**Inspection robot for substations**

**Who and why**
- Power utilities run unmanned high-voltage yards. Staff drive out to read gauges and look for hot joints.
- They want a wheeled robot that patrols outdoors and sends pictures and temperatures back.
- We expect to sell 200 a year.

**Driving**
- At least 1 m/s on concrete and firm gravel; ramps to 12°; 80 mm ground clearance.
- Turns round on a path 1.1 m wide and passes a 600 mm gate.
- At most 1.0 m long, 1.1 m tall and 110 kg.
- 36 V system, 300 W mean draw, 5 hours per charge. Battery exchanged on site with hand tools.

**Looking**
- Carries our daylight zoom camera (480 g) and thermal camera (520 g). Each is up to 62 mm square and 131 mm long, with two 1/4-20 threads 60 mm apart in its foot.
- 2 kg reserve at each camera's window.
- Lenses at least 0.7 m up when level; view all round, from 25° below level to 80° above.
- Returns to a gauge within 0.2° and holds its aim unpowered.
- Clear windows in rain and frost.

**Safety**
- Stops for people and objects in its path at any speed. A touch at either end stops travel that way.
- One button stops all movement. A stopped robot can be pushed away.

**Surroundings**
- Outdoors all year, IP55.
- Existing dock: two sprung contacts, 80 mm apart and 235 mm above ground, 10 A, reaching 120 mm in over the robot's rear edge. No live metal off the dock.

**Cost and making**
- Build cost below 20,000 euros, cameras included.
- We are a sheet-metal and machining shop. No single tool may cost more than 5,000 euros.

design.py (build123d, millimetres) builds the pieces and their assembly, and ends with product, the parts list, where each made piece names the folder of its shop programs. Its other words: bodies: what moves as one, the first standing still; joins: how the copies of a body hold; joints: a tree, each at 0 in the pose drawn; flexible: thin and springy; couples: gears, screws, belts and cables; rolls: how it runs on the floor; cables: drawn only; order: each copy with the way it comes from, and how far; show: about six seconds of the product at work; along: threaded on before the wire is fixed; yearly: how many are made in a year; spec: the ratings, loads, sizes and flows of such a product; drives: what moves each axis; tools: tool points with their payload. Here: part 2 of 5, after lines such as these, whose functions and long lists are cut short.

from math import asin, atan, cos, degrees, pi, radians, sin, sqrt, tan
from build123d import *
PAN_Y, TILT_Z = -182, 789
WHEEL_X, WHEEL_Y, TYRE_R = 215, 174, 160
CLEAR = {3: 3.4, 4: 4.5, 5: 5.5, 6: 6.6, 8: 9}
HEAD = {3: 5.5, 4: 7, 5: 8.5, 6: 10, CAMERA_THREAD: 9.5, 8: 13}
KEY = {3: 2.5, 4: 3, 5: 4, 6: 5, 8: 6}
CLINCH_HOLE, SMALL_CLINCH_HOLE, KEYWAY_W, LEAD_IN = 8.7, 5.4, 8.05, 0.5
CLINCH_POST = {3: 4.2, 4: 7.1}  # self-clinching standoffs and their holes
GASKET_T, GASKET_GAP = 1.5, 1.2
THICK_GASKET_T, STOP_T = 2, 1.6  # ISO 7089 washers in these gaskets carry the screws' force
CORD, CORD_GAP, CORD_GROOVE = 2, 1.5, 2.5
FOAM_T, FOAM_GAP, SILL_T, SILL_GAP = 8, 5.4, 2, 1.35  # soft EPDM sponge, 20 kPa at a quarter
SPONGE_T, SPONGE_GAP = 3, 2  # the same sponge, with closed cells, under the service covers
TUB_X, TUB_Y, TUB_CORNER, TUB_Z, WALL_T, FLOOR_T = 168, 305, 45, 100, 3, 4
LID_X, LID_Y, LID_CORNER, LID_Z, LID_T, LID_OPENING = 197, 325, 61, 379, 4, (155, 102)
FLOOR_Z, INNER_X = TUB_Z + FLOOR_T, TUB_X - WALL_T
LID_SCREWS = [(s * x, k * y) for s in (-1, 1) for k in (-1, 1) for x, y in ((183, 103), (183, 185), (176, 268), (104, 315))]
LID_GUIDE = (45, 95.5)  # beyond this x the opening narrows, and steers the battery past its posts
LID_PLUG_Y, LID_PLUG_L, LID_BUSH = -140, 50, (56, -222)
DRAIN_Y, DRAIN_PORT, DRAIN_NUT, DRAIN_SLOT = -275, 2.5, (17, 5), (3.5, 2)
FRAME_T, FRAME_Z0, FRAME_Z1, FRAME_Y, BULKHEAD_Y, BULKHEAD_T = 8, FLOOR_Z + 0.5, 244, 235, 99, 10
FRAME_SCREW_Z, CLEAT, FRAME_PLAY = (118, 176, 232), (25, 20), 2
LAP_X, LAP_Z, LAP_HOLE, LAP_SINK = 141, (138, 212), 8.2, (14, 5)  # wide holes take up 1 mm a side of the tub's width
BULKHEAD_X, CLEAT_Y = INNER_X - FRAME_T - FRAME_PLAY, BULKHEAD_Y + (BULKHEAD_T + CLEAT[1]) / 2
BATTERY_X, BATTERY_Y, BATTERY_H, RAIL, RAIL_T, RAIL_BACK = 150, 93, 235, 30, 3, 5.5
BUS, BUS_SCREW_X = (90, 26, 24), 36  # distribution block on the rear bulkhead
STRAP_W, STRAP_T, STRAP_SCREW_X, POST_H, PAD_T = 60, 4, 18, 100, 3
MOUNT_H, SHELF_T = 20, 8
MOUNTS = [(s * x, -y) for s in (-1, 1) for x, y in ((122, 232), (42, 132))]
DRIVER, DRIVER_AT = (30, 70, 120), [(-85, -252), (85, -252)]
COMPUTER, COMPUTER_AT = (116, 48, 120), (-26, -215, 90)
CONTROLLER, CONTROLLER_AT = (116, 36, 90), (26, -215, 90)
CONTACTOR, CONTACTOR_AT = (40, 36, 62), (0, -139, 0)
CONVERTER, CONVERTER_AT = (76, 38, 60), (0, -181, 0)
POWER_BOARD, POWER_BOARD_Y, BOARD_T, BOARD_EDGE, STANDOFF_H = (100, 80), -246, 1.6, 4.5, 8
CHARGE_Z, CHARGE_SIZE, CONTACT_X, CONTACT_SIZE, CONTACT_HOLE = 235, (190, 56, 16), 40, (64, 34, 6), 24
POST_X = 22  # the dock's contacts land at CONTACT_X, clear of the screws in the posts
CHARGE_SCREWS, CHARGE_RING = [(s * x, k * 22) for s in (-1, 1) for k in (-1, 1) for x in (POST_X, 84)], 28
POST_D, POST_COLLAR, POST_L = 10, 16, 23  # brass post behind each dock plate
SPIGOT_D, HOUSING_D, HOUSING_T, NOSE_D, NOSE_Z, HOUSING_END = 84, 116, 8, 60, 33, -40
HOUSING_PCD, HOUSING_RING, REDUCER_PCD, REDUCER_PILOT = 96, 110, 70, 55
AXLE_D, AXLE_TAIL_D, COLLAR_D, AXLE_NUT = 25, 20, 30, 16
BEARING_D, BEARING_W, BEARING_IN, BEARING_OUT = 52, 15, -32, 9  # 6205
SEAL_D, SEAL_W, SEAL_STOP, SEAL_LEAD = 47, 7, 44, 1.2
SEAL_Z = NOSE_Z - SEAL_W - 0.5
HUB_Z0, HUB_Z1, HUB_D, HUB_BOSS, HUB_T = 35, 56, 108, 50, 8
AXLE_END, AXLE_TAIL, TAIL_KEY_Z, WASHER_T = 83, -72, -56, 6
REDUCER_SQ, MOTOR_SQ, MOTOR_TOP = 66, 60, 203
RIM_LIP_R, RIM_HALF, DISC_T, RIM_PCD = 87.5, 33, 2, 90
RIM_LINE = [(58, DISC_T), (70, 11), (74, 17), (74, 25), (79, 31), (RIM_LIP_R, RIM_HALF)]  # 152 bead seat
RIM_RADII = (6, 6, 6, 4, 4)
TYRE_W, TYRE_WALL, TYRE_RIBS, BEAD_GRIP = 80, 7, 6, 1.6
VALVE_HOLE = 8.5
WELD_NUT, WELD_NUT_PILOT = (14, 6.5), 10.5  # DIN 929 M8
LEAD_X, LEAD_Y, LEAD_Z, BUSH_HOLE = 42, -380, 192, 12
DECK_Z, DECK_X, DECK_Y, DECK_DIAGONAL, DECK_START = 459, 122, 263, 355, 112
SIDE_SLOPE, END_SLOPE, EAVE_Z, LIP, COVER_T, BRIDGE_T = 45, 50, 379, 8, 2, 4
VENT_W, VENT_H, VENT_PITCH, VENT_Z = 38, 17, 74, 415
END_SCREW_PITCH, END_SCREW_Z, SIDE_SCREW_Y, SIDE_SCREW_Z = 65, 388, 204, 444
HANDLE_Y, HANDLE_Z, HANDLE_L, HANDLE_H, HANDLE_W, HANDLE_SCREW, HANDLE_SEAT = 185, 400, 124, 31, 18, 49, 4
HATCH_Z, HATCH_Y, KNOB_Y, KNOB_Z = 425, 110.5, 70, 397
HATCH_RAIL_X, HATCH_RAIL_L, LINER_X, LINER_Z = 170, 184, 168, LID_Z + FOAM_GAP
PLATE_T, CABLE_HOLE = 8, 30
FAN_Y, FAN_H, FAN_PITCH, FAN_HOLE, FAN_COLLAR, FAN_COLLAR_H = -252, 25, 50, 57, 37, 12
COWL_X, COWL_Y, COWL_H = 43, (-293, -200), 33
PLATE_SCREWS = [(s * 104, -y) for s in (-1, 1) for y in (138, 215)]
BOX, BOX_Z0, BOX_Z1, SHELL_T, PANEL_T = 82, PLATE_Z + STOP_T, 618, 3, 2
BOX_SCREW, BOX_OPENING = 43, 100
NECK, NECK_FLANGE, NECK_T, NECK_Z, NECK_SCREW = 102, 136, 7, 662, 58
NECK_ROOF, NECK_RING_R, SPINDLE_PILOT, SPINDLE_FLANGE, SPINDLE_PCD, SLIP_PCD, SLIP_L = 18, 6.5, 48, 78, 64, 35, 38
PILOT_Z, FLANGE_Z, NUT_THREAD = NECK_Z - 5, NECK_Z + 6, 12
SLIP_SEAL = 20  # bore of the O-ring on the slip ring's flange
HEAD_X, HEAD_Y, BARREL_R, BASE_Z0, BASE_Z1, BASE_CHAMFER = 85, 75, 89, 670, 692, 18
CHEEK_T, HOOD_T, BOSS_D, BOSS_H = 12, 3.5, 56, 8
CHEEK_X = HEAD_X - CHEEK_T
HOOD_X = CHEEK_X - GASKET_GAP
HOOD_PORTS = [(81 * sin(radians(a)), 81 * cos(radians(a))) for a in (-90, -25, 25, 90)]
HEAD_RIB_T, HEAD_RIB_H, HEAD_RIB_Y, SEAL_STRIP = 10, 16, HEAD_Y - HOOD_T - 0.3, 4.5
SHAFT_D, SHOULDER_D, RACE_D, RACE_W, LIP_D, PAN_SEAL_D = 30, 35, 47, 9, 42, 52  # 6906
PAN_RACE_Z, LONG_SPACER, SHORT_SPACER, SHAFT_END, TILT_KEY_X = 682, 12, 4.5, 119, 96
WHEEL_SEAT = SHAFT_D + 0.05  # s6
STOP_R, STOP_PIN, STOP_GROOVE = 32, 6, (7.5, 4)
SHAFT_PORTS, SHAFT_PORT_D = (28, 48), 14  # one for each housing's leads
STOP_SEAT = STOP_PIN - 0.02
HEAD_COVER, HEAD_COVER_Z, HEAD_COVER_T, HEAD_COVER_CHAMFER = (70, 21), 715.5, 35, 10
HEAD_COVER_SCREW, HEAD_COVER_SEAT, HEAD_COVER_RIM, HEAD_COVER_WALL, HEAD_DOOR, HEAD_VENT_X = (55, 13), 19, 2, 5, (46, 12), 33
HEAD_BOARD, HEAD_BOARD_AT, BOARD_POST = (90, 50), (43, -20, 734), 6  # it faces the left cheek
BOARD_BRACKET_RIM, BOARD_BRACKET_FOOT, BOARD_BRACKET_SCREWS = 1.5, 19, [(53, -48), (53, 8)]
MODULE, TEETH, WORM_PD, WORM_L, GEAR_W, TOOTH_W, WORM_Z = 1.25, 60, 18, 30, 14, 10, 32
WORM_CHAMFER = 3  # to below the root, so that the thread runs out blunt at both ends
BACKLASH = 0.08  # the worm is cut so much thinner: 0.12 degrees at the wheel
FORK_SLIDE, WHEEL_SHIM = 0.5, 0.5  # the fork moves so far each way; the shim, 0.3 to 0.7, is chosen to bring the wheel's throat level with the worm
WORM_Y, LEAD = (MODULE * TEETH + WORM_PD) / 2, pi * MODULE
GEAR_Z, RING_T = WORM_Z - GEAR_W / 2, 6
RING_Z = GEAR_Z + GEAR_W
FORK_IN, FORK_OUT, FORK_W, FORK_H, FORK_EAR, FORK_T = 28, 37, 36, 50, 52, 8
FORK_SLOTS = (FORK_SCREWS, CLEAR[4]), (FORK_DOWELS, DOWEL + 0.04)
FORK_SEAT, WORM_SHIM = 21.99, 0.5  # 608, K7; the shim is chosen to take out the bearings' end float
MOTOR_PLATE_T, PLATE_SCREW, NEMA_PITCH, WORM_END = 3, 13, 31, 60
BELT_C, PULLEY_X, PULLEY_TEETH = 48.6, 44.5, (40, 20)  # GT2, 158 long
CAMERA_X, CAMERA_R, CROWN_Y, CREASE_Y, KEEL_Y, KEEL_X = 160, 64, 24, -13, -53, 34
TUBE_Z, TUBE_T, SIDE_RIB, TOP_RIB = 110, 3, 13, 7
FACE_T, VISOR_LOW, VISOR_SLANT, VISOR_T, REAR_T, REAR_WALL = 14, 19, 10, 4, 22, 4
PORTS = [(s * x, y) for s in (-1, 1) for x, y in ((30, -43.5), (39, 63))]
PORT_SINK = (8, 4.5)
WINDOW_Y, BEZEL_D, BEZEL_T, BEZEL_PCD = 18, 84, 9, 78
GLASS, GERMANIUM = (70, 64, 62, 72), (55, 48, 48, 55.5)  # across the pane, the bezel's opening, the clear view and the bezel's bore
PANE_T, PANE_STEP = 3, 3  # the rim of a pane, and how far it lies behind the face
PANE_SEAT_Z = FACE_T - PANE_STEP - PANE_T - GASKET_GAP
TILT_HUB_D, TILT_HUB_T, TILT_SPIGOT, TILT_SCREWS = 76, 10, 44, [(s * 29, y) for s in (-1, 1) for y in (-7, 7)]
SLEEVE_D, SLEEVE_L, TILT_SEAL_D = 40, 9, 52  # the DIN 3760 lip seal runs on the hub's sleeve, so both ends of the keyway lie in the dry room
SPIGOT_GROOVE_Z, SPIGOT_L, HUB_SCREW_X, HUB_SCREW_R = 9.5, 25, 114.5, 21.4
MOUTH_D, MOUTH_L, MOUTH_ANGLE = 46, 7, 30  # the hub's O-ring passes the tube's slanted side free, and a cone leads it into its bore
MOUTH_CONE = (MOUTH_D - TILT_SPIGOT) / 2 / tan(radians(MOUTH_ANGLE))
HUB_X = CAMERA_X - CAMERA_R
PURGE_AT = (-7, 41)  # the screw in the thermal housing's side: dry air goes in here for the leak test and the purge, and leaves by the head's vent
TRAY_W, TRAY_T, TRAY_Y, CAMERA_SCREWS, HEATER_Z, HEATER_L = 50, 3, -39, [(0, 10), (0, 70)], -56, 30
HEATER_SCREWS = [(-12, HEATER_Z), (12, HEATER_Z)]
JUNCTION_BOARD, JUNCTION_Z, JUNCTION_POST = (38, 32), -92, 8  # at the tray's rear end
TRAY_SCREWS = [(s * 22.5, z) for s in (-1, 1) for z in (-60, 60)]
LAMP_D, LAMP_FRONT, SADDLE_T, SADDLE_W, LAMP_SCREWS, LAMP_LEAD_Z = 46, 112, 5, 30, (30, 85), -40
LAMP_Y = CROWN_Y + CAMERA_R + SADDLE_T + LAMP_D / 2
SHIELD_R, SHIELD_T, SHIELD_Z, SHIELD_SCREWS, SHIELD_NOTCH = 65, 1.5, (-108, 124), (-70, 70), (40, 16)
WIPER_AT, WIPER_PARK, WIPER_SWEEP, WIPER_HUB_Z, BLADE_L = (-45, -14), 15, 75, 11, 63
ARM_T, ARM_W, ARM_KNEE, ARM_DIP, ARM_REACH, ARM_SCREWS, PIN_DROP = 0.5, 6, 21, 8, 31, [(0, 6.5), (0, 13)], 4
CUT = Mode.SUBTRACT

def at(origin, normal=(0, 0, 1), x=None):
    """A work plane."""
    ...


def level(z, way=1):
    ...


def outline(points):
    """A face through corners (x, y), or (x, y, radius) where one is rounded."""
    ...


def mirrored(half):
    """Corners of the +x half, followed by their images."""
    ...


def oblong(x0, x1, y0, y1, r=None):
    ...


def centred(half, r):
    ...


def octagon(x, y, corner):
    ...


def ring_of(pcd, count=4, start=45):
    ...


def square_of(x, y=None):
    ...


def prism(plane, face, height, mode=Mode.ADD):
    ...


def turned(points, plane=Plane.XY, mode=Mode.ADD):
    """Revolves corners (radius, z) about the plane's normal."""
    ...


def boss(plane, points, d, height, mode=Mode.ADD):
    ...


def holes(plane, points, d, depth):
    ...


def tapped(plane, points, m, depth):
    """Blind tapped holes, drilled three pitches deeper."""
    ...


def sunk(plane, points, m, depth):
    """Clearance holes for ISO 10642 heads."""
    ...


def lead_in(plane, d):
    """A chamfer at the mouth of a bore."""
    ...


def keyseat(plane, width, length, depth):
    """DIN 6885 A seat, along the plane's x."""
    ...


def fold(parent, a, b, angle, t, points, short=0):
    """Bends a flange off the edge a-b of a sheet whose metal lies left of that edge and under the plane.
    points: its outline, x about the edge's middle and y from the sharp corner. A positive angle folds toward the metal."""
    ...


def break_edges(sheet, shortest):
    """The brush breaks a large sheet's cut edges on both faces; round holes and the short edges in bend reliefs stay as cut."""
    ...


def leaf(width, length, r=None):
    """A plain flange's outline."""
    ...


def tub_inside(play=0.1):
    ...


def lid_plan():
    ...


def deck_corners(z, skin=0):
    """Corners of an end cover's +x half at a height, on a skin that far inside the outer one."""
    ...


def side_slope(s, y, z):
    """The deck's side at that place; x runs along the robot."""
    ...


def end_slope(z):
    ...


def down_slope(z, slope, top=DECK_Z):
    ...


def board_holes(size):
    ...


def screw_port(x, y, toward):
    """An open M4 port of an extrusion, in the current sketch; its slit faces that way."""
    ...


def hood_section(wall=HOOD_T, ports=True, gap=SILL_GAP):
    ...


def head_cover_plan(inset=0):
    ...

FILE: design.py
def make_head_cover():
    """Comes off to grease the pan worm. Head and housings are one sealed room of 8 litres, which breathes only through the vent in this cover, past a pack of silica gel;
    each rear cap holds another. The packs take 11 g of water, a year's breathing brings 5 g, and they are changed yearly."""
    with BuildPart() as p:
        back, screws = level(HEAD_COVER_T), square_of(*HEAD_COVER_SCREW)
        prism(level(0), head_cover_plan(), HEAD_COVER_T)
        chamfer(p.edges().group_by(Axis.Z)[-1], HEAD_COVER_CHAMFER)
        prism(level(0), head_cover_plan(HEAD_COVER_RIM), SPONGE_GAP, CUT)  # the rim seats on the hood and sets the gasket's squeeze
        prism(level(0), centred(HEAD_DOOR, 6), HEAD_COVER_T - HEAD_COVER_WALL, CUT)
        holes(back, screws, PORT_SINK[0], HEAD_COVER_T - HEAD_COVER_SEAT)
        holes(back, screws, CLEAR[4], HEAD_COVER_T)
        holes(back, [(HEAD_VENT_X, 0)], 12, HEAD_COVER_WALL)  # M12 x 1.5
    return p.part


def make_head_cover_gasket():
    with BuildPart() as p:
        prism(level(0), head_cover_plan(HEAD_COVER_RIM + 0.3), SPONGE_T)
        prism(level(0), centred(HEAD_DOOR, 6), SPONGE_T, CUT)
        holes(level(SPONGE_T), square_of(*HEAD_COVER_SCREW), CLEAR[4], SPONGE_T)
    return p.part


# ======== Camera housings ========

def camera_outline(inset=0, r=3):
    """Round above, chamfered below."""
    slope = atan((CREASE_Y - KEEL_Y) / (CAMERA_R - KEEL_X))
    x = CAMERA_R - inset
    with BuildSketch() as face:
        add(outline(mirrored([(KEEL_X - inset * tan(slope / 2), KEEL_Y + inset, r), (x, CREASE_Y + inset * tan(pi / 4 - slope / 2), r), (x, CROWN_Y)])))
        with Locations((0, CROWN_Y)):
            Circle(x)
    return (face.face() - outline([(x, CROWN_Y), (x + 1, CROWN_Y), (x + 1, CROWN_Y - 1)])).face()


def port_bosses(d):
    for x, y in PORTS:
        outward = degrees(atan((y - CROWN_Y) / x)) + 180 * (x < 0)
        with Locations(Location((x, y), outward)):
            Circle(d / 2)
            Rectangle(6.5, d, align=(Align.MIN, Align.CENTER))


def tube_section(side):
    """One extrusion, turned end for end for the other housing; the rib on that side takes the hub."""
    with BuildSketch() as section:
        add(camera_outline())
        add(camera_outline(TUBE_T, 1), mode=CUT)
        port_bosses(10)
        add(oblong(-8, 8, CROWN_Y + CAMERA_R - TOP_RIB, CROWN_Y + CAMERA_R - 1, 1))
        add(oblong(side * (CAMERA_R - SIDE_RIB), side * CAMERA_R, -27, 27, 1) & camera_outline(1))
        for s in (-1, 1):
            add(oblong(s * (TRAY_W / 2 - 4), s * (TRAY_W / 2 + 3), KEEL_Y + 1, TRAY_Y + TRAY_T + 3, 1))
            add(oblong(s * (TRAY_W / 2 - 7), s * TRAY_W / 2, KEEL_Y + 1, TRAY_Y + 1, 1))
            add(oblong(s * TRAY_W / 2, s * KEEL_X, KEEL_Y + 1, KEEL_Y + 2 * TUBE_T))  # the corner under the screw port is solid
        add(oblong(-TRAY_W / 2 - 0.2, TRAY_W / 2 + 0.2, TRAY_Y - 0.3, TRAY_Y + TRAY_T), mode=CUT)
        for x, y in PORTS:
            screw_port(x, y, 90 - 35 * x / abs(x) if y < 0 else degrees(atan((y - CROWN_Y) / x)) + 180 * (x > 0))
    return section.face()


def camera_tube(s):
    """s: the side on which the hub sits."""
    prism(level(-TUBE_Z), tube_section(s), 2 * TUBE_Z)
    for k in (-1, 1):
        holes(level(k * TUBE_Z, k), [(x, k * y) for x, y in PORTS], 4, 15)
    side = at((s * CAMERA_R, 0, 0), (s, 0, 0), (0, 0, 1))
    holes(side, [(0, 0)], TILT_SPIGOT, 16)
    turned([(0, 0), (MOUTH_D / 2, 0), (MOUTH_D / 2, -MOUTH_L), (TILT_SPIGOT / 2, -MOUTH_L - MOUTH_CONE), (0, -MOUTH_L - MOUTH_CONE)], side, CUT)
    lead_in(side, MOUTH_D)
    tapped(side, TILT_SCREWS, 5, 7.5)
    holes(at((0, KEEL_Y, 0), (0, -1, 0)), TRAY_SCREWS, 4, TRAY_Y - KEEL_Y)
    return at((0, CROWN_Y + CAMERA_R, 0), (0, 1, 0), (0, 0, 1))


def make_daylight_tube():
    with BuildPart() as p:
        crown = camera_tube(1)
        holes(crown, [(z, 0) for z in LAMP_SCREWS], CLEAR[4], TOP_RIB)
        holes(crown, [(LAMP_LEAD_Z, 0)], 9, TOP_RIB)
    return p.part


def make_thermal_tube():
    with BuildPart() as p:
        holes(camera_tube(-1), [(z, 0) for z in SHIELD_SCREWS], 4, TOP_RIB)
        holes(at((CAMERA_R, 0, 0), (1, 0, 0)), [PURGE_AT], 4, TUBE_T)
    return p.part


def pane_seat(pane):
    """Across the gaskets and the raised seat under them."""
    return pane[3] - 0.5


def front_cap(pane):
    face, window = level(FACE_T), at((0, WINDOW_Y, FACE_T))
    prism(level(0), camera_outline(), 45)
    prism(face, camera_outline(VISOR_T, 5.5), 45, CUT)
    split(bisect_by=at((0, KEEL_Y, VISOR_LOW), (0, -sin(radians(VISOR_SLANT)), cos(radians(VISOR_SLANT)))), keep=Keep.BOTTOM)
    holes(window, [(0, 0)], BEZEL_D, BEZEL_T)
    boss(level(0), [(0, WINDOW_Y)], pane_seat(pane), PANE_SEAT_Z)
    holes(window, [(0, 0)], pane[2], FACE_T)
    holes(window, ring_of(BEZEL_PCD), CLEAR[3], FACE_T)
    holes(face, PORTS, *PORT_SINK)
    holes(face, PORTS, CLEAR[4], FACE_T)


def make_daylight_cap():
    with BuildPart() as p:
        front_cap(GLASS)
        holes(level(FACE_T), [WIPER_AT], 8, FACE_T)
    return p.part


def make_thermal_cap():
    with BuildPart() as p:
        front_cap(GERMANIUM)
    return p.part


def make_rear_cap():
    with BuildPart() as p:
        prism(level(0), camera_outline(), -REAR_T)
        chamfer(p.edges().group_by(Axis.Z)[0], 2)
        with BuildSketch() as pocket:
            add(outline(mirrored([(18, KEEL_Y + 5, 6), (22, -34, 6), (40, -32, 6), (58, -10, 6), (58, 42, 6), (30, 54, 6), (24, 77, 6), (0, 83, 20)])))
        extrude(amount=REAR_WALL - REAR_T, mode=CUT)
        holes(level(-REAR_T, -1), [(x, -y) for x, y in PORTS], 8, 10)
        holes(level(0), PORTS, CLEAR[4], REAR_T)
    return p.part


def bezel(pane):
    """Its lip clamps the pane's rim between two gaskets; it seats on the cap, which sets their squeeze.
    Its bore centres the germanium; the glass is centred by the gasket round its step."""
    r, room, opening, lip = BEZEL_D / 2 - 0.05, pane[3] / 2, pane[1] / 2, PANE_STEP - GASKET_GAP
    turned([(room + 0.3, -BEZEL_T), (r - 0.5, -BEZEL_T), (r, 0.5 - BEZEL_T), (r, 0), (opening + 0.3, 0), (opening, -0.3), (opening, -lip), (room, -lip), (room, 0.3 - BEZEL_T)])
    tapped(level(-BEZEL_T, -1), ring_of(BEZEL_PCD), 3, 6)


def make_daylight_bezel():
    with BuildPart() as p:
        bezel(GLASS)
    return p.part


def make_thermal_bezel():
    with BuildPart() as p:
        bezel(GERMANIUM)
    return p.part


def make_glass_gasket():
    return tube(pane_seat(GLASS), GLASS[2], GASKET_T)


def make_germanium_gasket():
    return tube(pane_seat(GERMANIUM), GERMANIUM[2], GASKET_T)


def saddle_section():
    with BuildSketch() as section:
        add(oblong(-SADDLE_W / 2, SADDLE_W / 2, CROWN_Y + CAMERA_R - 5, LAMP_Y - LAMP_D / 2 + 4))
        with Locations((0, CROWN_Y)):
            Circle(CAMERA_R, mode=CUT)
        with Locations((0, LAMP_Y)):
            Circle(LAMP_D / 2, mode=CUT)
    return section.face()


def make_lamp_saddle():
    with BuildPart() as p:
        prism(level(0), saddle_section(), TUBE_Z - 6)
        holes(at((0, LAMP_Y, 0), (0, 1, 0), (0, 0, 1)), [(z, 0) for z in LAMP_SCREWS], CLEAR[4], LAMP_D)
    return p.part


def make_sunshield(brushed=True):
    with BuildPart() as p:
        revolve(Plane.XZ * oblong(SHIELD_R, SHIELD_R + SHIELD_T, *SHIELD_Z), Axis.Z, 180)
        with BuildSketch(Plane.XY.offset(-SHIELD_NOTCH[0])):  # clears the tilt hub
            with BuildLine():
                Polyline((0, 0), (-80, 0), (-80, 80 * tan(radians(SHIELD_NOTCH[1]))), close=True)
            make_face()
        extrude(amount=2 * SHIELD_NOTCH[0], dir=(0, 0, 1), mode=CUT)
        holes(at((0, SHIELD_R + SHIELD_T, 0), (0, 1, 0), (0, 0, 1)), [(z, 0) for z in SHIELD_SCREWS], CLEAR[4], 3)
        if brushed:
            break_edges(p.part, 3 * SHIELD_T)
    return p.part


def make_wiper_hub():
    with BuildPart() as p:
        h = WIPER_HUB_Z - 1
        with BuildSketch() as plan:
            Circle(6.5)
            SlotCenterPoint(ARM_SCREWS[0], ARM_SCREWS[1], 8)
            fillet(plan.vertices().filter_by_position(Axis.Y, 4, 6), 6)
        extrude(amount=-h)
        holes(level(0), [(0, 0)], 4, h)
        holes(level(0), ARM_SCREWS, 3, h)
        holes(at((6.5, 0, 4.5 - WIPER_HUB_Z), (1, 0, 0)), [(0, 0)], 3, 6.5)
    return p.part


def make_wiper_arm():
    """A leaf spring; it presses on the middle of the blade."""
    with BuildPart() as p:
        top, w = level(ARM_T), ARM_W / 2
        prism(top, outline([(-w, 2, 2), (w, 2, 2), (w, ARM_KNEE), (-w, ARM_KNEE)]), -ARM_T)
        fold(top, (w, ARM_KNEE), (-w, ARM_KNEE), ARM_DIP, ARM_T, leaf(ARM_W, ARM_REACH + 5, 1))
        holes(top, ARM_SCREWS, CLEAR[3], ARM_T)
    return p.part


# ======== Wheel, about its middle plane ========

def rim_skins():
    """The dished side of a rim half, and the side that the tyre lies on."""
    line = [Vector(p) for p in [(HUB_BOSS / 2 + 0.3, DISC_T), *RIM_LINE]]
    normals = [Vector((b - a).Y, -(b - a).X).normalized() for a, b in zip(line, line[1:])]
    under = [p + (m + n) * (DISC_T / (1 + m.dot(n))) for p, m, n in zip(line, [normals[0], *normals], [*normals, normals[-1]])]
    return [(p.X, p.Y) for p in line], [(p.X, p.Y) for p in under]


def valve_seat():
    """On the cone of the rim's well."""
    a, b = (Vector(r, 0, z) for r, z in RIM_LINE[:2])
    return Plane((a + b) / 2, b - a, (b - a).cross(Vector(0, 1, 0)))


def make_rim_half():
    with BuildPart() as p:
        dish, under = rim_skins()
        dish[1:-1] = [(*c, r + DISC_T * (k > 2)) for k, (c, r) in enumerate(zip(dish[1:-1], RIM_RADII))]
        under[1:-1] = [(*c, r + DISC_T * (k <= 2)) for k, (c, r) in enumerate(zip(under[1:-1], RIM_RADII))]
        turned(dish + under[::-1])
        holes(level(DISC_T), ring_of(RIM_PCD), WELD_NUT_PILOT, DISC_T)
        holes(valve_seat().offset(1), [(0, 0)], VALVE_HOLE, DISC_T + 2)
    return p.part


def make_tyre():
    """3.50-6 with lengthwise ribs; tyre and inner tube are drawn as one"""
    with BuildPart() as p:
        half, bead = TYRE_W / 2, [(r - BEAD_GRIP * (k in (2, 3)), z) for k, (r, z) in enumerate(rim_skins()[1][1:])]
        with BuildSketch(Plane.XZ):
            with BuildLine():
                wall = Spline(bead[-1], (100, half - 3), (118, half), (138, half - 4), (153, half - 17), (TYRE_R, 0), tangents=((1, 0.6), (0, -1)))
                Polyline((TYRE_R, 0), *bead)
            make_face()
            mirror(about=Plane.XZ)
            with Locations((118, 0)):
                Ellipse(TYRE_R - TYRE_WALL - 120, half - TYRE_WALL, mode=CUT)
            for k in range(TYRE_RIBS):
                z = (k - (TYRE_RIBS - 1) / 2) * 10.5
                spot = min((wall @ (n / 200) for n in range(100, 201)), key=lambda v: abs(v.Y - abs(z)))
                with Locations((spot.X, z)):
                    Rectangle(8, 2.5, mode=CUT)
        revolve(axis=Axis.Z)
    return p.part


# ======== Frame and fittings inside the tub ========

def make_side_plate():
    """Stands on the floor until the bearing housings lift it and draw it to the wall."""
    with BuildPart() as p:
        prism(level(0), oblong(-FRAME_Y, FRAME_Y, FRAME_Z0, FRAME_Z1, 12), -FRAME_T)
        prism(level(0), oblong(-85, 85, FRAME_Z0 + 22, FRAME_Z1 - 22, 15), -FRAME_T, CUT)
        for s in (-1, 1):
            seat = at((s * WHEEL_Y, TYRE_R, 0))
            holes(seat, [(0, 0)], SPIGOT_D, FRAME_T)
            lead_in(seat, SPIGOT_D)
            holes(seat, ring_of(HOUSING_PCD), 6, FRAME_T)
            sunk(level(0), [(s * CLEAT_Y, z) for z in FRAME_SCREW_Z], 5, FRAME_T)
    return p.part


LAPS = [(s * LAP_X, -z) for s in (-1, 1) for z in LAP_Z]


def make_bulkhead():
    """Drops in between the side plates with play, and laps on their cleats; +y faces the battery."""
    with BuildPart() as p:
        x = BULKHEAD_X
        face = at((0, -BULKHEAD_T / 2, 0), (0, -1, 0))
        prism(face, oblong(-x, x, FRAME_Z0, FRAME_Z1), -BULKHEAD_T)
        for s in (-1, 1):
            prism(face, oblong(s * 12, s * (x - 28), FRAME_Z0 + 20, FRAME_Z1 - 22, 15), -BULKHEAD_T, CUT)
        inner = at((0, BULKHEAD_T / 2, 0), (0, 1, 0))
        holes(inner, LAPS, LAP_HOLE, BULKHEAD_T)
        holes(inner, LAPS, *LAP_SINK)
        tapped(level(FRAME_Z1), [(-STRAP_SCREW_X, 0), (STRAP_SCREW_X, 0)], 5, 12)
        tapped(level(FRAME_Z1), [(-BUS_SCREW_X, 0), (BUS_SCREW_X, 0)], 4, 10)
    return p.part


def make_frame_cleat():
    """x = 0 lies on the side plate."""
    with BuildPart() as p:
        w, d = CLEAT
        prism(level(FRAME_Z0), oblong(-w, 0, -d / 2, d / 2), FRAME_Z1 - FRAME_Z0)
        tapped(at((0, 0, 0), (1, 0, 0)), [(0, z) for z in FRAME_SCREW_Z], 5, 14)
        holes(at((0, -d / 2, 0), (0, -1, 0)), [(LAP_X + FRAME_T - INNER_X, z) for z in LAP_Z], 6, d)
    return p.part


def rail_section():
    """Its ramp leads the battery in from the side plate."""
    return outline([(0, 0), (RAIL, 0), (RAIL, RAIL_T), (RAIL_BACK, RAIL_T), (RAIL_BACK, RAIL / 2), (0.8, RAIL), (0, RAIL)])


def make_battery_rail():
    with BuildPart() as p:
        prism(level(-BATTERY_Y), rail_section(), 2 * BATTERY_Y)
    return p.part


def make_battery_strap():
    """Lies on four posts, whose screws are reached through the hatch."""
    with BuildPart() as p:
        prism(level(0), oblong(-STRAP_W / 2, STRAP_W / 2, -BULKHEAD_Y - 9, BULKHEAD_Y + 9, 6), STRAP_T)
        holes(level(STRAP_T), square_of(STRAP_SCREW_X, BULKHEAD_Y), CLEAR[5], STRAP_T)
    return p.part


def make_battery_pad():
    with BuildPart() as p:
        prism(level(0), oblong(-25, 25, -80, 80, 5), -PAD_T)
    return p.part


def feet_of(size, place):
    x, y, turn = (*place, 0)[:3]
    return [(x + s * (size[0] / 2 + 6) * cos(radians(turn)), y + s * (size[0] / 2 + 6) * sin(radians(turn))) for s in (-1, 1)]


DRIVER_FEET = [f for place in DRIVER_AT for f in feet_of(DRIVER, place)]
FRONT_FEET = DRIVER_FEET + feet_of(COMPUTER, COMPUTER_AT) + feet_of(CONTROLLER, CONTROLLER_AT)
REAR_FEET = DRIVER_FEET + feet_of(CONTACTOR, CONTACTOR_AT) + feet_of(CONVERTER, CONVERTER_AT)
POWER_POSTS = [(x, y + POWER_BOARD_Y) for x, y in board_holes(POWER_BOARD)]


def shelf(feet):
    """A T that fits between the gear motors."""
    prism(level(0), outline(mirrored([(118, -290, 6), (136, -272, 6), (136, -219, 6), (53, -219, 6), (53, -117, 6)])), -SHELF_T)
    holes(level(0), MOUNTS, CLEAR[6], SHELF_T)
    holes(level(0), feet, 4, SHELF_T)


def make_front_shelf():
    with BuildPart() as p:
        shelf(FRONT_FEET)
    return p.part


def make_rear_shelf():
    with BuildPart() as p:
        shelf(REAR_FEET)
        holes(level(0), POWER_POSTS, 3, SHELF_T)
    return p.part


def bare_board(size):
    prism(level(0), oblong(-size[0] / 2, size[0] / 2, -size[1] / 2, size[1] / 2), BOARD_T)
    holes(level(BOARD_T), board_holes(size), 3.2, BOARD_T)


def make_power_board():
    with BuildPart() as p:
        bare_board(POWER_BOARD)
    return p.part


def make_head_board():
    with BuildPart() as p:
        bare_board(HEAD_BOARD)
    return p.part


def make_junction_board():
    with BuildPart() as p:
        bare_board(JUNCTION_BOARD)
    return p.part


def make_charging_block():
    """Seats hard on the rear wall. An O-ring seals each of the wall's holes, with a screw just above it and one just below."""
    with BuildPart() as p:
        w, h, t = CHARGE_SIZE
        inner, outer = ((CHARGE_RING + CORD + s * CORD_GROOVE) / 2 for s in (-1, 1))
        prism(level(0), centred((w / 2, h / 2), 8), t)
        for s in (-1, 1):
            x, y = CONTACT_SIZE[0] / 2 + 0.3, CONTACT_SIZE[1] / 2 + 0.3
            prism(level(t), oblong(s * CONTACT_X - x, s * CONTACT_X + x, -y, y, 6.3), 1 - CONTACT_SIZE[2], CUT)
            holes(level(t), [(s * POST_X, 0)], POST_D, t)
            turned([(inner, 0), (outer, 0), (outer, CORD_GAP), (inner, CORD_GAP)], at((s * POST_X, 0, 0)), CUT)
        tapped(level(0, -1), CHARGE_SCREWS, 4, 10)
    return p.part


def make_charging_contact():
    """About its screw; the dock's contact lands on the plate's middle, toward +x."""
    with BuildPart() as p:
        (w, h, t), middle = CONTACT_SIZE, CONTACT_X - POST_X
        prism(level(0), oblong(middle - w / 2, middle + w / 2, -h / 2, h / 2, 6), -t)
        sunk(level(0), [(0, 0)], 6, t)
    return p.part


def make_contact_post():
    """Runs from the plate's back to the lug, clear of the wall: the screw squeezes only metal."""
    with BuildPart() as p:
        r, collar, neck = POST_D / 2 + 0.04, POST_COLLAR / 2, CONTACT_SIZE[2] - CHARGE_SIZE[2] - 1
        turned([(3.2, 0), (r - 0.3, 0), (r, -0.8), (r, neck), (collar, neck), (collar, -POST_L), (3.2, -POST_L)])
    return p.part


# ======== Deck frame ========

def lid_opening(x=0, y=0, r=8):
    """The battery's way out; or an outline so much larger."""
    return oblong(-LID_OPENING[0] - x, LID_OPENING[0] + x, -LID_OPENING[1] - y, LID_OPENING[1] + y, r)


def make_bay_lid():
    """Its screws go in from below; with its two plugs pulled through the hatch, the whole upper body lifts off by its handles."""
    with BuildPart() as p:
        top = level(LID_Z)
        prism(top, lid_plan(), -LID_T)
        prism(top, centred((LID_OPENING[0], LID_GUIDE[1]), 8), -LID_T, CUT)
        prism(top, centred((LID_GUIDE[0], LID_OPENING[1]), 4), -LID_T, CUT)
        holes(top, LID_SCREWS, CLINCH_HOLE, LID_T)
        for s in (-1, 1):
            fan = at((0, s * FAN_Y, LID_Z))
            holes(top, [(0, s * LID_PLUG_Y)], 25, LID_T)  # M25 x 1.5
            holes(top, [(s * LID_BUSH[0], s * LID_BUSH[1])], BUSH_HOLE, LID_T)
            holes(fan, [(0, 0)], FAN_HOLE, LID_T)
            holes(fan, square_of(FAN_PITCH / 2), CLEAR[4], LID_T)
    return p.part


def make_lid_gasket():
    with BuildPart() as p:
        prism(level(0), lid_plan(), THICK_GASKET_T)
        prism(level(0), tub_inside(-0.5), THICK_GASKET_T, CUT)
        boss(level(0), LID_SCREWS, 12.4, THICK_GASKET_T, CUT)
    return p.part


def make_fan_collar():
    """Keeps the water that runs over the lid out of the fan's hole."""
    with BuildPart() as p:
        prism(level(0), centred((FAN_COLLAR, FAN_COLLAR), 12), FAN_COLLAR_H)
        boss(level(0), [(0, 0)], FAN_HOLE, FAN_COLLAR_H, CUT)
        tapped(level(0, -1), square_of(FAN_PITCH / 2), 4, 7.5)
    return p.part

def make_fan_cowl():
    """Roofs the fan's hole and opens only away from the vents; its corners are welded shut."""
    with BuildPart() as p:
        (y0, y1), t, top, relief = COWL_Y, COVER_T, level(COWL_H), 4.5
        prism(top, oblong(-COWL_X, COWL_X, y0, y1), -t)
        fold(top, (-COWL_X, y0), (COWL_X, y0), 90, t, leaf(2 * (COWL_X - t - 0.2), COWL_H), short=relief)
        for s in (-1, 1):
            fold(top, *[(s * COWL_X, y0), (s * COWL_X, y1)][::s], 90, t, leaf(y1 - y0, COWL_H), short=relief)
    return p.part


def make_deck_bridge():
    """Carries the cover, the handles and the deck plate; it stands welded on the bay lid."""
    with BuildPart() as p:
        t, z = BRIDGE_T, DECK_Z - COVER_T
        top, ((_, end), (x, corner), _) = level(z), deck_corners(z, COVER_T)
        reach = lambda slope: down_slope(LID_Z + t * cos(radians(slope)), slope, z)
        prism(top, outline(mirrored([(84, end), (84, end + 6), (x - 8, corner + 2), (x, corner + 2), (x, -DECK_START)])), -t)
        start, run = -DECK_START - 12, reach(SIDE_SLOPE)
        for s in (-1, 1):
            half, mid = (start - corner - 2) / 2, (start + corner + 2) / 2
            ends = [(s * x, mid - half), (s * x, mid + half)][::s]
            prism(top, oblong(s * (x - 4), s * x, start, -DECK_START), -t, CUT)
            side = fold(top, *ends, SIDE_SLOPE, t, [(-half, 0), (half, 0), *[(k * half + s * 22 * (k == s), run) for k in (1, -1)]])
            holes(side_slope(s, -HANDLE_Y, HANDLE_Z), [(-HANDLE_SCREW, 0), (HANDLE_SCREW, 0)], CLINCH_HOLE, t + COVER_T)
            holes(side_slope(s, -SIDE_SCREW_Y, SIDE_SCREW_Z), [(0, 0)], 4, t + COVER_T)
        run, low, high = reach(END_SLOPE), down_slope(VENT_Z - 8, END_SLOPE, z), 20
        nose = fold(top, (-84, end), (84, end), END_SLOPE, t, mirrored([(84, 0), (84, high), (50, high, 5), (50, low, 5), (84, low), (84, run)]))
        prism(nose, oblong(-24, 24, high, low, 5), -t, CUT)
        holes(end_slope(END_SCREW_Z), [(k * END_SCREW_PITCH, 0) for k in (-1, 0, 1)], 4, t + COVER_T)
        w, drop = x - 4, z - LID_Z
        fold(top, (w, -DECK_START), (-w, -DECK_START), 90, t, mirrored([(w, 0), (w, 10), (w + 12, 10), (172, 172 - x + 2), (172, drop)]))
        holes(top, PLATE_SCREWS, CLINCH_HOLE, t)
        holes(top, [(0, PAN_Y)], CABLE_HOLE, t)
    return p.part


def hatch_rail_corners():
    under = lambda z: deck_corners(z, COVER_T)[1][0]
    return [(HATCH_RAIL_X, LID_Z), (under(386), LID_Z), (under(386), 386), (under(406), 406), (HATCH_RAIL_X, 406)]


def make_hatch_rail():
    with BuildPart() as p:
        prism(Plane.XZ.offset(-HATCH_RAIL_L / 2), outline(hatch_rail_corners()), HATCH_RAIL_L)
        tapped(side_slope(1, 0, KNOB_Z).offset(-COVER_T), [(-KNOB_Y, 0), (KNOB_Y, 0)], 6, 9.5)
    return p.part


def make_hatch_liner():
    """A tray welded under the hatch; it presses the foam on the bay lid."""
    with BuildPart() as p:
        t, under, relief, rise = COVER_T, level(LINER_Z, -1), 4.5, HATCH_Z - COVER_T - LINER_Z
        prism(under, oblong(-LINER_X, LINER_X, -HATCH_Y, HATCH_Y), -t)
        for s in (-1, 1):
            fold(under, (s * LINER_X, s * HATCH_Y), (-s * LINER_X, s * HATCH_Y), 90, t, mirrored([(LINER_X - relief, 0), (LINER_X - relief, 24), (150, rise)]), short=relief)
            fold(under, (s * LINER_X, -s * HATCH_Y), (s * LINER_X, s * HATCH_Y), 90, t, leaf(2 * (HATCH_Y - relief), 18), short=relief)
    return p.part


def make_hatch_seal():
    with BuildPart() as p:
        prism(level(0), lid_opening(9, 8, 6), -FOAM_T)
        prism(level(0), lid_opening(), -FOAM_T, CUT)
    return p.part


def make_box_pad():
    with BuildPart() as p:
        prism(level(0), oblong(-76, 76, -76, 66, 6), THICK_GASKET_T)
        boss(level(0), square_of(BOX_SCREW), 12.4, THICK_GASKET_T, CUT)
        boss(level(0), [(0, 0)], CABLE_HOLE, THICK_GASKET_T, CUT)
    return p.part


# ======== Wheel drive ========

def make_bearing_housing():
    with BuildPart() as p:
        end, bore, shoulder = HOUSING_END, BEARING_D / 2, BEARING_OUT + BEARING_W
        r, pilot, seal = SPIGOT_D / 2 - 0.02, REDUCER_PILOT / 2, SEAL_D / 2
        turned([(pilot + 0.5, end), (r - 1, end), (r, end + 1), (r, 0), (HOUSING_RING / 2, 0), (HOUSING_RING / 2, CORD_GAP), (HOUSING_D / 2, CORD_GAP),  # O-ring outside the screws
                (HOUSING_D / 2, HOUSING_T - 1), (HOUSING_D / 2 - 1, HOUSING_T),
                (NOSE_D / 2, HOUSING_T), (NOSE_D / 2, NOSE_Z - 1), (NOSE_D / 2 - 1, NOSE_Z),
                (seal + LEAD_IN, NOSE_Z), (seal, NOSE_Z - SEAL_LEAD), (seal, SEAL_Z), (SEAL_STOP / 2, SEAL_Z), (SEAL_STOP / 2, shoulder), (bore, shoulder),  # one collar stops seal and bearing
                (bore, end + 4.5), (bore + 0.5, end + 4), (pilot, end + 4), (pilot, end + 0.5)])
        holes(level(BEARING_IN), [(0, 0)], 55, 2.15)  # DIN 472 groove
        holes(level(HOUSING_T), ring_of(HOUSING_PCD), CLEAR[6], HOUSING_T)
        holes(level(HOUSING_T), ring_of(REDUCER_PCD), CLEAR[5], HOUSING_T - end)
    return p.part


def make_axle():
    with BuildPart() as p:
        r, tail, collar, nut, z = AXLE_D / 2, AXLE_TAIL_D / 2 - 0.01, COLLAR_D / 2, AXLE_NUT / 2, BEARING_OUT + BEARING_W
        journal = r + 0.005  # 6205, k6
        turned([(0, AXLE_TAIL), (tail - 1, AXLE_TAIL), (tail, AXLE_TAIL + 1), (tail, -37), (r - 0.5, -37), (journal, -36.5), (journal, BEARING_IN - 1.3),
                (11.95, BEARING_IN - 1.3), (11.95, BEARING_IN), (journal, BEARING_IN),  # DIN 471 groove
                (journal, z), (collar - 1, z), (collar, z + 1), (collar, HUB_Z0), (r - 0.01, HUB_Z0), (r - 0.01, HUB_Z1 - 1.5), (r - 0.5, HUB_Z1 - 1), (nut, HUB_Z1 - 1),
                (nut, AXLE_END - 1.5), (nut - 1.5, AXLE_END), (0, AXLE_END)])
        keyseat(at((AXLE_TAIL_D / 2, 0, TAIL_KEY_Z), (1, 0, 0), (0, 0, 1)), 6, 25, 3.5)
        keyseat(at((r, 0, (HUB_Z0 + HUB_Z1 - 1) / 2), (1, 0, 0), (0, 0, 1)), 8, 16, 4)
    return p.part


def tube(outer, inner, length):
    with BuildPart() as p:
        boss(level(0), [(0, 0)], outer, length)
        boss(level(0), [(0, 0)], inner, length, CUT)
    return p.part


def make_axle_spacer():
    return tube(30, AXLE_D + 0.2, BEARING_OUT - BEARING_IN - BEARING_W)


def keyway(bore, z0, z1):
    """DIN 6885 way for an 8 x 7 key, toward +x."""
    prism(level(z0), oblong(0, bore / 2 + 3.3, -KEYWAY_W / 2, KEYWAY_W / 2), z1 - z0, CUT)


def make_wheel_hub():
    with BuildPart() as p:
        face, r, b = WHEEL_X - TUB_X - DISC_T, AXLE_D / 2, HUB_BOSS / 2
        turned([(r + 0.5, HUB_Z0), (21, HUB_Z0), (21, face - HUB_T), (HUB_D / 2, face - HUB_T), (HUB_D / 2, face), (b, face), (b, HUB_Z1 - 1), (b - 1, HUB_Z1), (r, HUB_Z1), (r, HUB_Z0 + 0.5)])
        holes(level(face), ring_of(RIM_PCD), CLEAR[8], HUB_T)
        keyway(AXLE_D, HUB_Z0, HUB_Z1)
    return p.part


# ======== Head mechanism ========

def make_spindle():
    with BuildPart() as p:
        r, s, top = SHAFT_D / 2, SHOULDER_D / 2, BASE_Z1 + RING_Z + RING_T + NUT_THREAD
        pilot, flange, seat = SPINDLE_PILOT / 2 - 0.02, SPINDLE_FLANGE / 2, SLIP_SEAL / 2 + CORD
        turned([(8, PILOT_Z + CORD_GAP), (seat, PILOT_Z + CORD_GAP), (seat, PILOT_Z),  # an O-ring seals the slip ring on
                (pilot - LEAD_IN, PILOT_Z), (pilot, PILOT_Z + LEAD_IN), (pilot, NECK_Z), (flange, NECK_Z), (flange, FLANGE_Z), (s, FLANGE_Z),
                (s, PAN_RACE_Z - 1), (s - LEAD_IN, PAN_RACE_Z), (r, PAN_RACE_Z), (r, top - 1), (r - 1, top), (8, top)])  # M30 x 1.5 at the top
        sunk(level(FLANGE_Z), ring_of(SPINDLE_PCD), 5, FLANGE_Z - NECK_Z)
        tapped(level(PILOT_Z, -1), ring_of(SLIP_PCD, 3, 0), 3, 5)
        keyseat(at((r, 0, BASE_Z1 + WORM_Z), (1, 0, 0), (0, 0, 1)), 8, GEAR_W, 4)
    return p.part


def across(r, z):
    """Two planes at that radius, facing +y and -y."""
    return [at((0, s * r, z), (0, s, 0)) for s in (-1, 1)]


def make_tilt_shaft():
    """z runs to the robot's left; the keys lie on top, toward +x. The worm wheel is pressed on its seat."""
    with BuildPart() as p:
        r, s, z0, z1 = SHAFT_D / 2, SHOULDER_D / 2, RING_Z + RING_T - CHEEK_X, CHEEK_X - BOSS_H
        seat, start = WHEEL_SEAT / 2, GEAR_Z - CHEEK_X
        turned([(9, -SHAFT_END), (r - 1, -SHAFT_END), (r, 1 - SHAFT_END), (r, start - 1), (seat, start), (seat, z0), (s, z0), (s, z1), (r, z1),
                (r, SHAFT_END - 1), (r - 1, SHAFT_END), (9, SHAFT_END)])
        keyseat(at((r + 1, 0, WORM_Z - CHEEK_X), (1, 0, 0), (0, 0, 1)), 8, GEAR_W, 5)
        for k in (-1, 1):
            keyseat(at((r, 0, k * TILT_KEY_X), (1, 0, 0), (0, 0, 1)), 8, 18, 4)
            for plane in across(r, k * HUB_SCREW_X):
                holes(plane, [(0, 0)], 4, r - 7)
        holes(at((s, 0, 0), (1, 0, 0)), [(0, z) for z in SHAFT_PORTS], SHAFT_PORT_D, s)
    return p.part


def make_tilt_hub():
    """z = 0 lies on the camera tube, +x is up. The shaft's end stops on its lip; two sunk screws inside the tube, driven from its open ends, hold it there without play."""
    with BuildPart() as p:
        r, b, spigot, root, lip = TILT_HUB_D / 2, SHAFT_D / 2 + 0.01, TILT_SPIGOT / 2 - 0.05, TILT_SPIGOT / 2 - CORD_GAP, SHAFT_END - HUB_X
        pilot, sleeve, end = MOUTH_D / 2 - 0.1, SLEEVE_D / 2, -TILT_HUB_T - SLEEVE_L
        turned([(b + 0.5, end), (sleeve - LEAD_IN, end), (sleeve, end + SEAL_LEAD), (sleeve, -TILT_HUB_T),
                (r, -TILT_HUB_T), (r, 0), (pilot, 0), (pilot, MOUTH_L - 1), (spigot, MOUTH_L),
                (spigot, SPIGOT_L - 0.5), (spigot - 0.5, SPIGOT_L), (11, SPIGOT_L), (11, lip), (b, lip), (b, end + 0.5)])
        turned([(x, SPIGOT_GROOVE_Z + z) for x, z in ((root, 0), (r, 0), (r, CORD_GROOVE), (root, CORD_GROOVE))], mode=CUT)
        keyway(SHAFT_D, end, SPIGOT_L)
        sunk(level(-TILT_HUB_T, -1), [(y, x) for x, y in TILT_SCREWS], 5, TILT_HUB_T)
        holes(level(0), [(-STOP_R, 0)], STOP_SEAT, TILT_HUB_T)
        for plane in across(HUB_SCREW_R, HUB_SCREW_X - HUB_X):
            sunk(plane, [(0, 0)], 4, 8)
            turned([(0, 0), (4.48, 0), (5.48, 1), (0, 1)], plane, CUT)
    return p.part


def make_long_spacer():
    return tube(SHOULDER_D, SHAFT_D + 0.2, LONG_SPACER)


def make_short_spacer():
    return tube(SHOULDER_D, SHAFT_D + 0.2, SHORT_SPACER)


WORM_ROOT, WORM_TIP, WORM_NECK, JOURNAL = WORM_PD / 2 - 1.25 * MODULE, WORM_PD / 2 + MODULE, 6, 8.006 / 2  # 608, k5
WORM_GAP = LEAD / 2 + BACKLASH - 2.5 * MODULE * tan(radians(20))  # the groove's width at its root
WORM_BLANK = [(0, -FORK_IN - 7), (3.7, -FORK_IN - 7), (JOURNAL, -FORK_IN - 6.7), (JOURNAL, -FORK_IN), (WORM_NECK, -FORK_IN), (WORM_NECK, -WORM_L / 2),
              (WORM_TIP - WORM_CHAMFER, -WORM_L / 2), (WORM_TIP, WORM_CHAMFER - WORM_L / 2), (WORM_TIP, WORM_L / 2 - WORM_CHAMFER), (WORM_TIP - WORM_CHAMFER, WORM_L / 2),
              (WORM_NECK, WORM_L / 2), (WORM_NECK, FORK_OUT - WORM_SHIM - 7), (JOURNAL, FORK_OUT - WORM_SHIM - 7), (JOURNAL, FORK_OUT), (3.99, FORK_OUT + 0.5), (3.99, WORM_END - 0.5), (3.5, WORM_END), (0, WORM_END)]


def make_worm():
    """One start, right-handed; at z = 0 the groove lies on +x."""
    with BuildPart() as p:
        turned(WORM_BLANK)
        mouth = WORM_GAP / 2 + (WORM_TIP + 0.3 - WORM_ROOT) * tan(radians(20))
        groove = Plane.XZ * outline([(WORM_ROOT, -WORM_GAP / 2), (WORM_TIP + 0.3, -mouth), (WORM_TIP + 0.3, mouth), (WORM_ROOT, WORM_GAP / 2)])
        one_turn = Solid.sweep(groove, Wire([Edge.make_helix(LEAD, LEAD, WORM_PD / 2)]), is_frenet=True)
        for k in range(-5, 5):
            add(Pos(0, 0, k * LEAD) * one_turn, mode=CUT)
        prism(level(PULLEY_X + 8), oblong(3.5, 5, -4, 4), WORM_END, CUT)  # flat for the pulley's set screw
    return p.part


def make_worm_fork():
    """Slides on its dowels to set the backlash; its screws then hold 1100 N against the 130 N that part the mesh."""
    with BuildPart() as p:
        side = Plane.XZ.offset(-WORM_Y - FORK_W / 2)
        prism(side, outline(mirrored([(FORK_EAR, 0), (FORK_EAR, FORK_T), (FORK_OUT, FORK_T), (FORK_OUT, FORK_H), (FORK_IN, FORK_H), (FORK_IN, FORK_T), (0, FORK_T)])), FORK_W)
        end = at((FORK_OUT, WORM_Y, WORM_Z), (1, 0, 0))
        holes(end, [(0, 0)], FORK_SEAT, FORK_OUT + FORK_IN + 7)  # both 608 seats in line
        holes(end, [(0, 0)], 18, 2 * FORK_OUT)
        lead_in(end, FORK_SEAT)
        lead_in(end.offset(-FORK_OUT - FORK_IN), FORK_SEAT)
        holes(end, square_of(PLATE_SCREW), 4, FORK_OUT - FORK_IN)
        for points, width in FORK_SLOTS:
            for x, y in points:
                keyseat(at((x, y, FORK_T), x=(0, 1, 0)), width, width + 2 * FORK_SLIDE, FORK_T)
    return p.part


def make_motor_plate():
    """About the worm's axis; it also holds the worm's bearing in. Its slots tighten the belt."""
    with BuildPart() as p:
        face = level(MOTOR_PLATE_T)
        prism(face, outline(mirrored([(FORK_W / 2, -18, 3), (FORK_W / 2, 20), (21, 26), (21, BELT_C + 22, 4)])), -MOTOR_PLATE_T)
        holes(face, [(0, 0)], 18, MOTOR_PLATE_T)
        holes(face, square_of(PLATE_SCREW), CLEAR[4], MOTOR_PLATE_T)
        keyseat(at((0, BELT_C, MOTOR_PLATE_T), x=(0, 1, 0)), 22.3, 24.3, MOTOR_PLATE_T)
        for x, y in square_of(NEMA_PITCH / 2):
            keyseat(at((x, BELT_C + y, MOTOR_PLATE_T), x=(0, 1, 0)), CLEAR[3], CLEAR[3] + 2, MOTOR_PLATE_T)
    return p.part


def make_board_bracket():
    """Stands on the head base and screens the head board from the pan wheel's grease."""
    with BuildPart() as p:
        (w, h), face, foot = (size / 2 + BOARD_BRACKET_RIM for size in HEAD_BOARD), at(HEAD_BOARD_AT, (1, 0, 0)), BASE_Z1 + PANEL_T - HEAD_BOARD_AT[2]
        prism(face, outline(mirrored([(w, foot), (w, h, 3)])), -PANEL_T)
        fold(face, (-w, foot), (w, foot), -90, PANEL_T, leaf(2 * w, BOARD_BRACKET_FOOT - PANEL_T, 3))
        holes(face, board_holes(HEAD_BOARD), CLINCH_POST[3], PANEL_T)
        holes(level(BASE_Z1 + PANEL_T), BOARD_BRACKET_SCREWS, CLEAR[4], PANEL_T)
    return p.part


def make_camera_tray():
    """Slides in the tube's slots; four set screws clamp it against their upper lips."""
    with BuildPart() as p:
        prism(level(0), oblong(-TRAY_W / 2, TRAY_W / 2, -TUBE_Z, TUBE_Z, 1), TRAY_T)
        holes(level(TRAY_T), [(x, -z) for x, z in CAMERA_SCREWS], CLEAR[6], TRAY_T)
        holes(level(TRAY_T), [(x, -z) for x, z in HEATER_SCREWS], CLEAR[4], TRAY_T)
        holes(at((0, -JUNCTION_Z, TRAY_T)), board_holes(JUNCTION_BOARD), CLINCH_POST[3], TRAY_T)
    return p.part


def make_cap_gasket():
    with BuildPart() as p:
        with BuildSketch():
            add(camera_outline())
            add(camera_outline(4, 2), mode=CUT)
            port_bosses(11)
            for s in (-1, 1):
                add(oblong(s * (TRAY_W / 2 - 6), s * (TRAY_W / 2 + 3), KEEL_Y + 1, TRAY_Y + TRAY_T + 3, 1))
            with Locations(*PORTS):
                Circle(CLEAR[4] / 2, mode=CUT)
        extrude(amount=GASKET_T)
    return p.part


def make_hood_gasket():
    """A closed ring, stuck on the cheek; the cheek's screws squeeze it on the hood's end and the base's rib."""
    with BuildPart() as p:
        sill = BASE_Z1 - TILT_Z
        prism(level(0), hood_section(5, ports=False, gap=0), GASKET_T)
        prism(level(0), oblong(-HEAD_Y, HEAD_Y, sill, sill + SEAL_STRIP), GASKET_T)
        holes(level(GASKET_T), HOOD_PORTS, CLEAR[4], GASKET_T)
    return p.part


def make_base_gasket():
    """A sponge strip under each lower edge of the hood, which comes straight down on it: 25 N squeeze both."""
    with BuildPart() as p:
        x = HOOD_X - HEAD_RIB_T - 0.3
        prism(level(0), outline(mirrored([(x, HEAD_Y - 8), (x, HEAD_RIB_Y), (HOOD_X, HEAD_RIB_Y), (HOOD_X, HEAD_Y)])), SILL_T)
    return p.part


# ======== Bought parts ========

def hexagon(across):
    return outline(ring_of(across / cos(radians(30)), 6, 0))


def screw(m, length, head="socket"):
    """ISO 4762 socket, ISO 7380 button, ISO 10642 sunk, ISO 4017 hexagon or ISO 4026 set screw."""
    r, key = m / 2, KEY[m] if head == "socket" else 0.6 * m if head != "set" else m / 2
    top = {"socket": m, "button": 0.55 * m, "sunk": 0, "set": 0, "hexagon": 0}[head]
    rim = {"socket": [(r, 0), (HEAD[m] / 2, 0), (HEAD[m] / 2, 0.9 * m), (0.45 * HEAD[m], m)], "sunk": [(r, -0.62 * m), (1.12 * m, 0)], "set": [(r, 0)], "hexagon": [(r, 0)],
           "button": [(r, 0), ((0.95 if m < 6 else 0.875) * m, 0), ((0.95 if m < 6 else 0.875) * m, 0.08 * m), (0.75 * m, 0.34 * m), (0.4 * m, top)]}[head]
    with BuildPart() as p:
        turned([(0, -length), (r - 0.5, -length), (r, 0.5 - length), *rim, (0, top)])
        if head == "hexagon":
            prism(level(0), hexagon(HEAD[m]), 0.66 * m)
        else:
            prism(level(top), hexagon(key), -0.4 * m, CUT)
    return p.part


def make_flange_screw():
    """DIN 6921 M6 x 16."""
    with BuildPart() as p:
        turned([(0, -16), (2.5, -16), (3, -15.5), (3, 0), (7.1, 0), (7.1, 1.1), (5, 2), (0, 2)])
        prism(level(0), hexagon(10), 6.6)
    return p.part


def nut(m, across, height, collar=0):
    """collar: the height of an ISO 7040 nut's nylon ring."""
    with BuildPart() as p:
        prism(level(0), hexagon(across), height)
        if collar:
            turned([(0, height), (0.47 * across, height), (0.4 * across, height + collar), (0, height + collar)])
        holes(level(height + collar), [(0, 0)], m, height + collar)
    return p.part


def make_rim_nut():
    with BuildPart() as p:
        prism(level(0), hexagon(WELD_NUT[0]), WELD_NUT[1])
        boss(level(0), [(0, 0)], WELD_NUT_PILOT - 0.1, -0.9)
        holes(level(WELD_NUT[1]), [(0, 0)], 8, 2 * WELD_NUT[1])
    return p.part


def lathed(*points):
    """A round bought part, from its corners (radius, z)."""
    with BuildPart() as p:
        turned(list(points))
    return p.part


def stepped(*steps, bore=0):
    """A round bought part, from its steps (diameter, from z, to z)."""
    return lathed((bore / 2, steps[0][1]), *[c for d, z0, z1 in steps for c in ((d / 2, z0), (d / 2, z1))], (bore / 2, steps[-1][2]))


def make_floor_drain():
    """Its four cross holes begin just under the floor's upper face, so no water stands in the tub."""
    with BuildPart() as p:
        add(stepped((12, -9, 0), (17, 0, 6), bore=3))
        for x, y in ((1, 0), (0, 1)):
            holes(at((7 * x, 7 * y, -FLOOR_T - DRAIN_SLOT[1] / 2), (x, y, 0)), [(0, 0)], DRAIN_PORT, 14)
    return p.part


def make_drain_nut():
    """Its six slots lie on the floor; at any angle, some of them meet the drain's cross holes."""
    with BuildPart() as p:
        add(nut(12, *DRAIN_NUT))
        for turn in (30, 90, 150):
            prism(Plane.XY.rotated((0, 0, turn)), centred((DRAIN_NUT[0], DRAIN_SLOT[0] / 2), None), DRAIN_SLOT[1], CUT)
    return p.part


def races(bore, outer, width):
    """Inner and outer ring of a sealed ball bearing."""
    split_d = bore + 0.32 * (outer - bore)
    return tube(split_d, bore, width), tube(outer, split_d + 0.1, width)


def ball_races():
    """Inner and outer ring of a 6906; its balls are drawn as one ring on the inner one"""
    rings = []
    for ring, r, mode in zip(races(SHAFT_D, RACE_D, RACE_W), (2.4, 2.45), (Mode.ADD, CUT)):
        with BuildPart() as p:
            add(ring)
            with Locations(level(RACE_W / 2)):
                Torus((SHAFT_D + RACE_D) / 4, r, mode=mode)
        rings.append(p.part)
    return rings


def lip_seal(shaft, bore):
    r, o = shaft / 2, bore / 2 + 0.15  # DIN 3760 press allowance
    return lathed((r, 0), (o, 0), (o, SEAL_W), (o - 2, SEAL_W), (o - 2, 2), (r + 2.5, 2), (r + 2.5, 6), (r, 5.5))


def o_ring(bore, cord):
    with BuildPart() as p:
        Torus((bore + cord) / 2, cord / 2)
    return p.part


def circlip(outer, inner, t):
    with BuildPart() as p:
        add(tube(outer, inner, t))
        prism(level(0), oblong(0, outer, -2, 2), t, CUT)
    return p.part


def key(width, height, length):
    with BuildPart() as p:
        with BuildSketch():
            SlotOverall(length, width)
        extrude(amount=height)
    return p.part


def make_gear_motor():
    """Flange on z = 0; the right-angle head lies behind it and the motor stands up along +y."""
    with BuildPart() as p:
        h, m, up = REDUCER_SQ / 2, MOTOR_SQ / 2, at((0, 0, -REDUCER_SQ / 2), (0, 1, 0))
        prism(level(0), oblong(-h, h, -h, h, 5), -REDUCER_SQ)
        boss(level(0), [(0, 0)], REDUCER_PILOT - 0.04, 3)
        boss(up, [(0, 0)], MOTOR_SQ, 75)  # planetary stages
        prism(up.offset(75), outline(octagon(m, m, 7)), 100)  # motor and brake
        boss(up.offset(175), [(0, 0)], 54, MOTOR_TOP - 175)  # encoder
        prism(at((0, 160, -REDUCER_SQ + 3), (0, 0, -1)), oblong(-12, 12, -10, 10, 2), 10)  # socket
        holes(level(3), [(0, 0)], 32.1, 63.1)
        holes(level(-45), [(0, 0)], 40.1, 10.1)
        holes(level(0), ring_of(REDUCER_PCD), 5, 14)
    return p.part


def make_gear_motor_output():
    with BuildPart() as p:
        boss(level(2), [(0, 0)], 32, -62)
        boss(level(-45.05), [(0, 0)], 40, -10)
        holes(level(2), [(0, 0)], AXLE_TAIL_D, 40)
        prism(level(2), oblong(0, AXLE_TAIL_D / 2 + 2.8, -3, 3), -40, CUT)
    return p.part


def tooth_gap(z):
    """The room that the worm's thread sweeps in the wheel, at that distance from the middle plane; the gap lies on +x."""
    pitch_r, reach = MODULE * TEETH / 2, lambda rho: WORM_Y - sqrt(rho ** 2 - z ** 2)
    thread = [WORM_ROOT - 0.5 + (WORM_TIP - WORM_ROOT + 0.6) * k / 60 for k in range(61)]

    def flank(r, s):
        swept = []
        for rho in (rho for rho in thread if reach(rho) < r):
            along = s * LEAD * asin(z / rho) / (2 * pi) + LEAD / 4 - (rho - WORM_PD / 2) * tan(radians(20))
            run = sqrt(r ** 2 - reach(rho) ** 2)
            swept += [atan(x / reach(rho)) + (along - x) / pitch_r for x in (run, -run)]
        return r * cos(max(swept)), s * r * sin(max(swept)), z

    low, high = reach(WORM_TIP) + 0.1, min(reach(WORM_PD / 2 - MODULE), pitch_r + 1.5 * MODULE) + 0.2
    left, right = ([flank(low + (high - low) * k / 2, s) for k in range(3)] for s in (-1, 1))
    roots = [(x - 0.4, y, z) for x, y, _ in (right[0], left[0])]
    return Wire([Edge.make_three_point_arc(*left), Edge.make_line(left[2], right[2]), Edge.make_three_point_arc(*right[::-1]),
                 *[Edge.make_line(a, b) for a, b in zip([right[0], *roots], [*roots, left[0]])]])
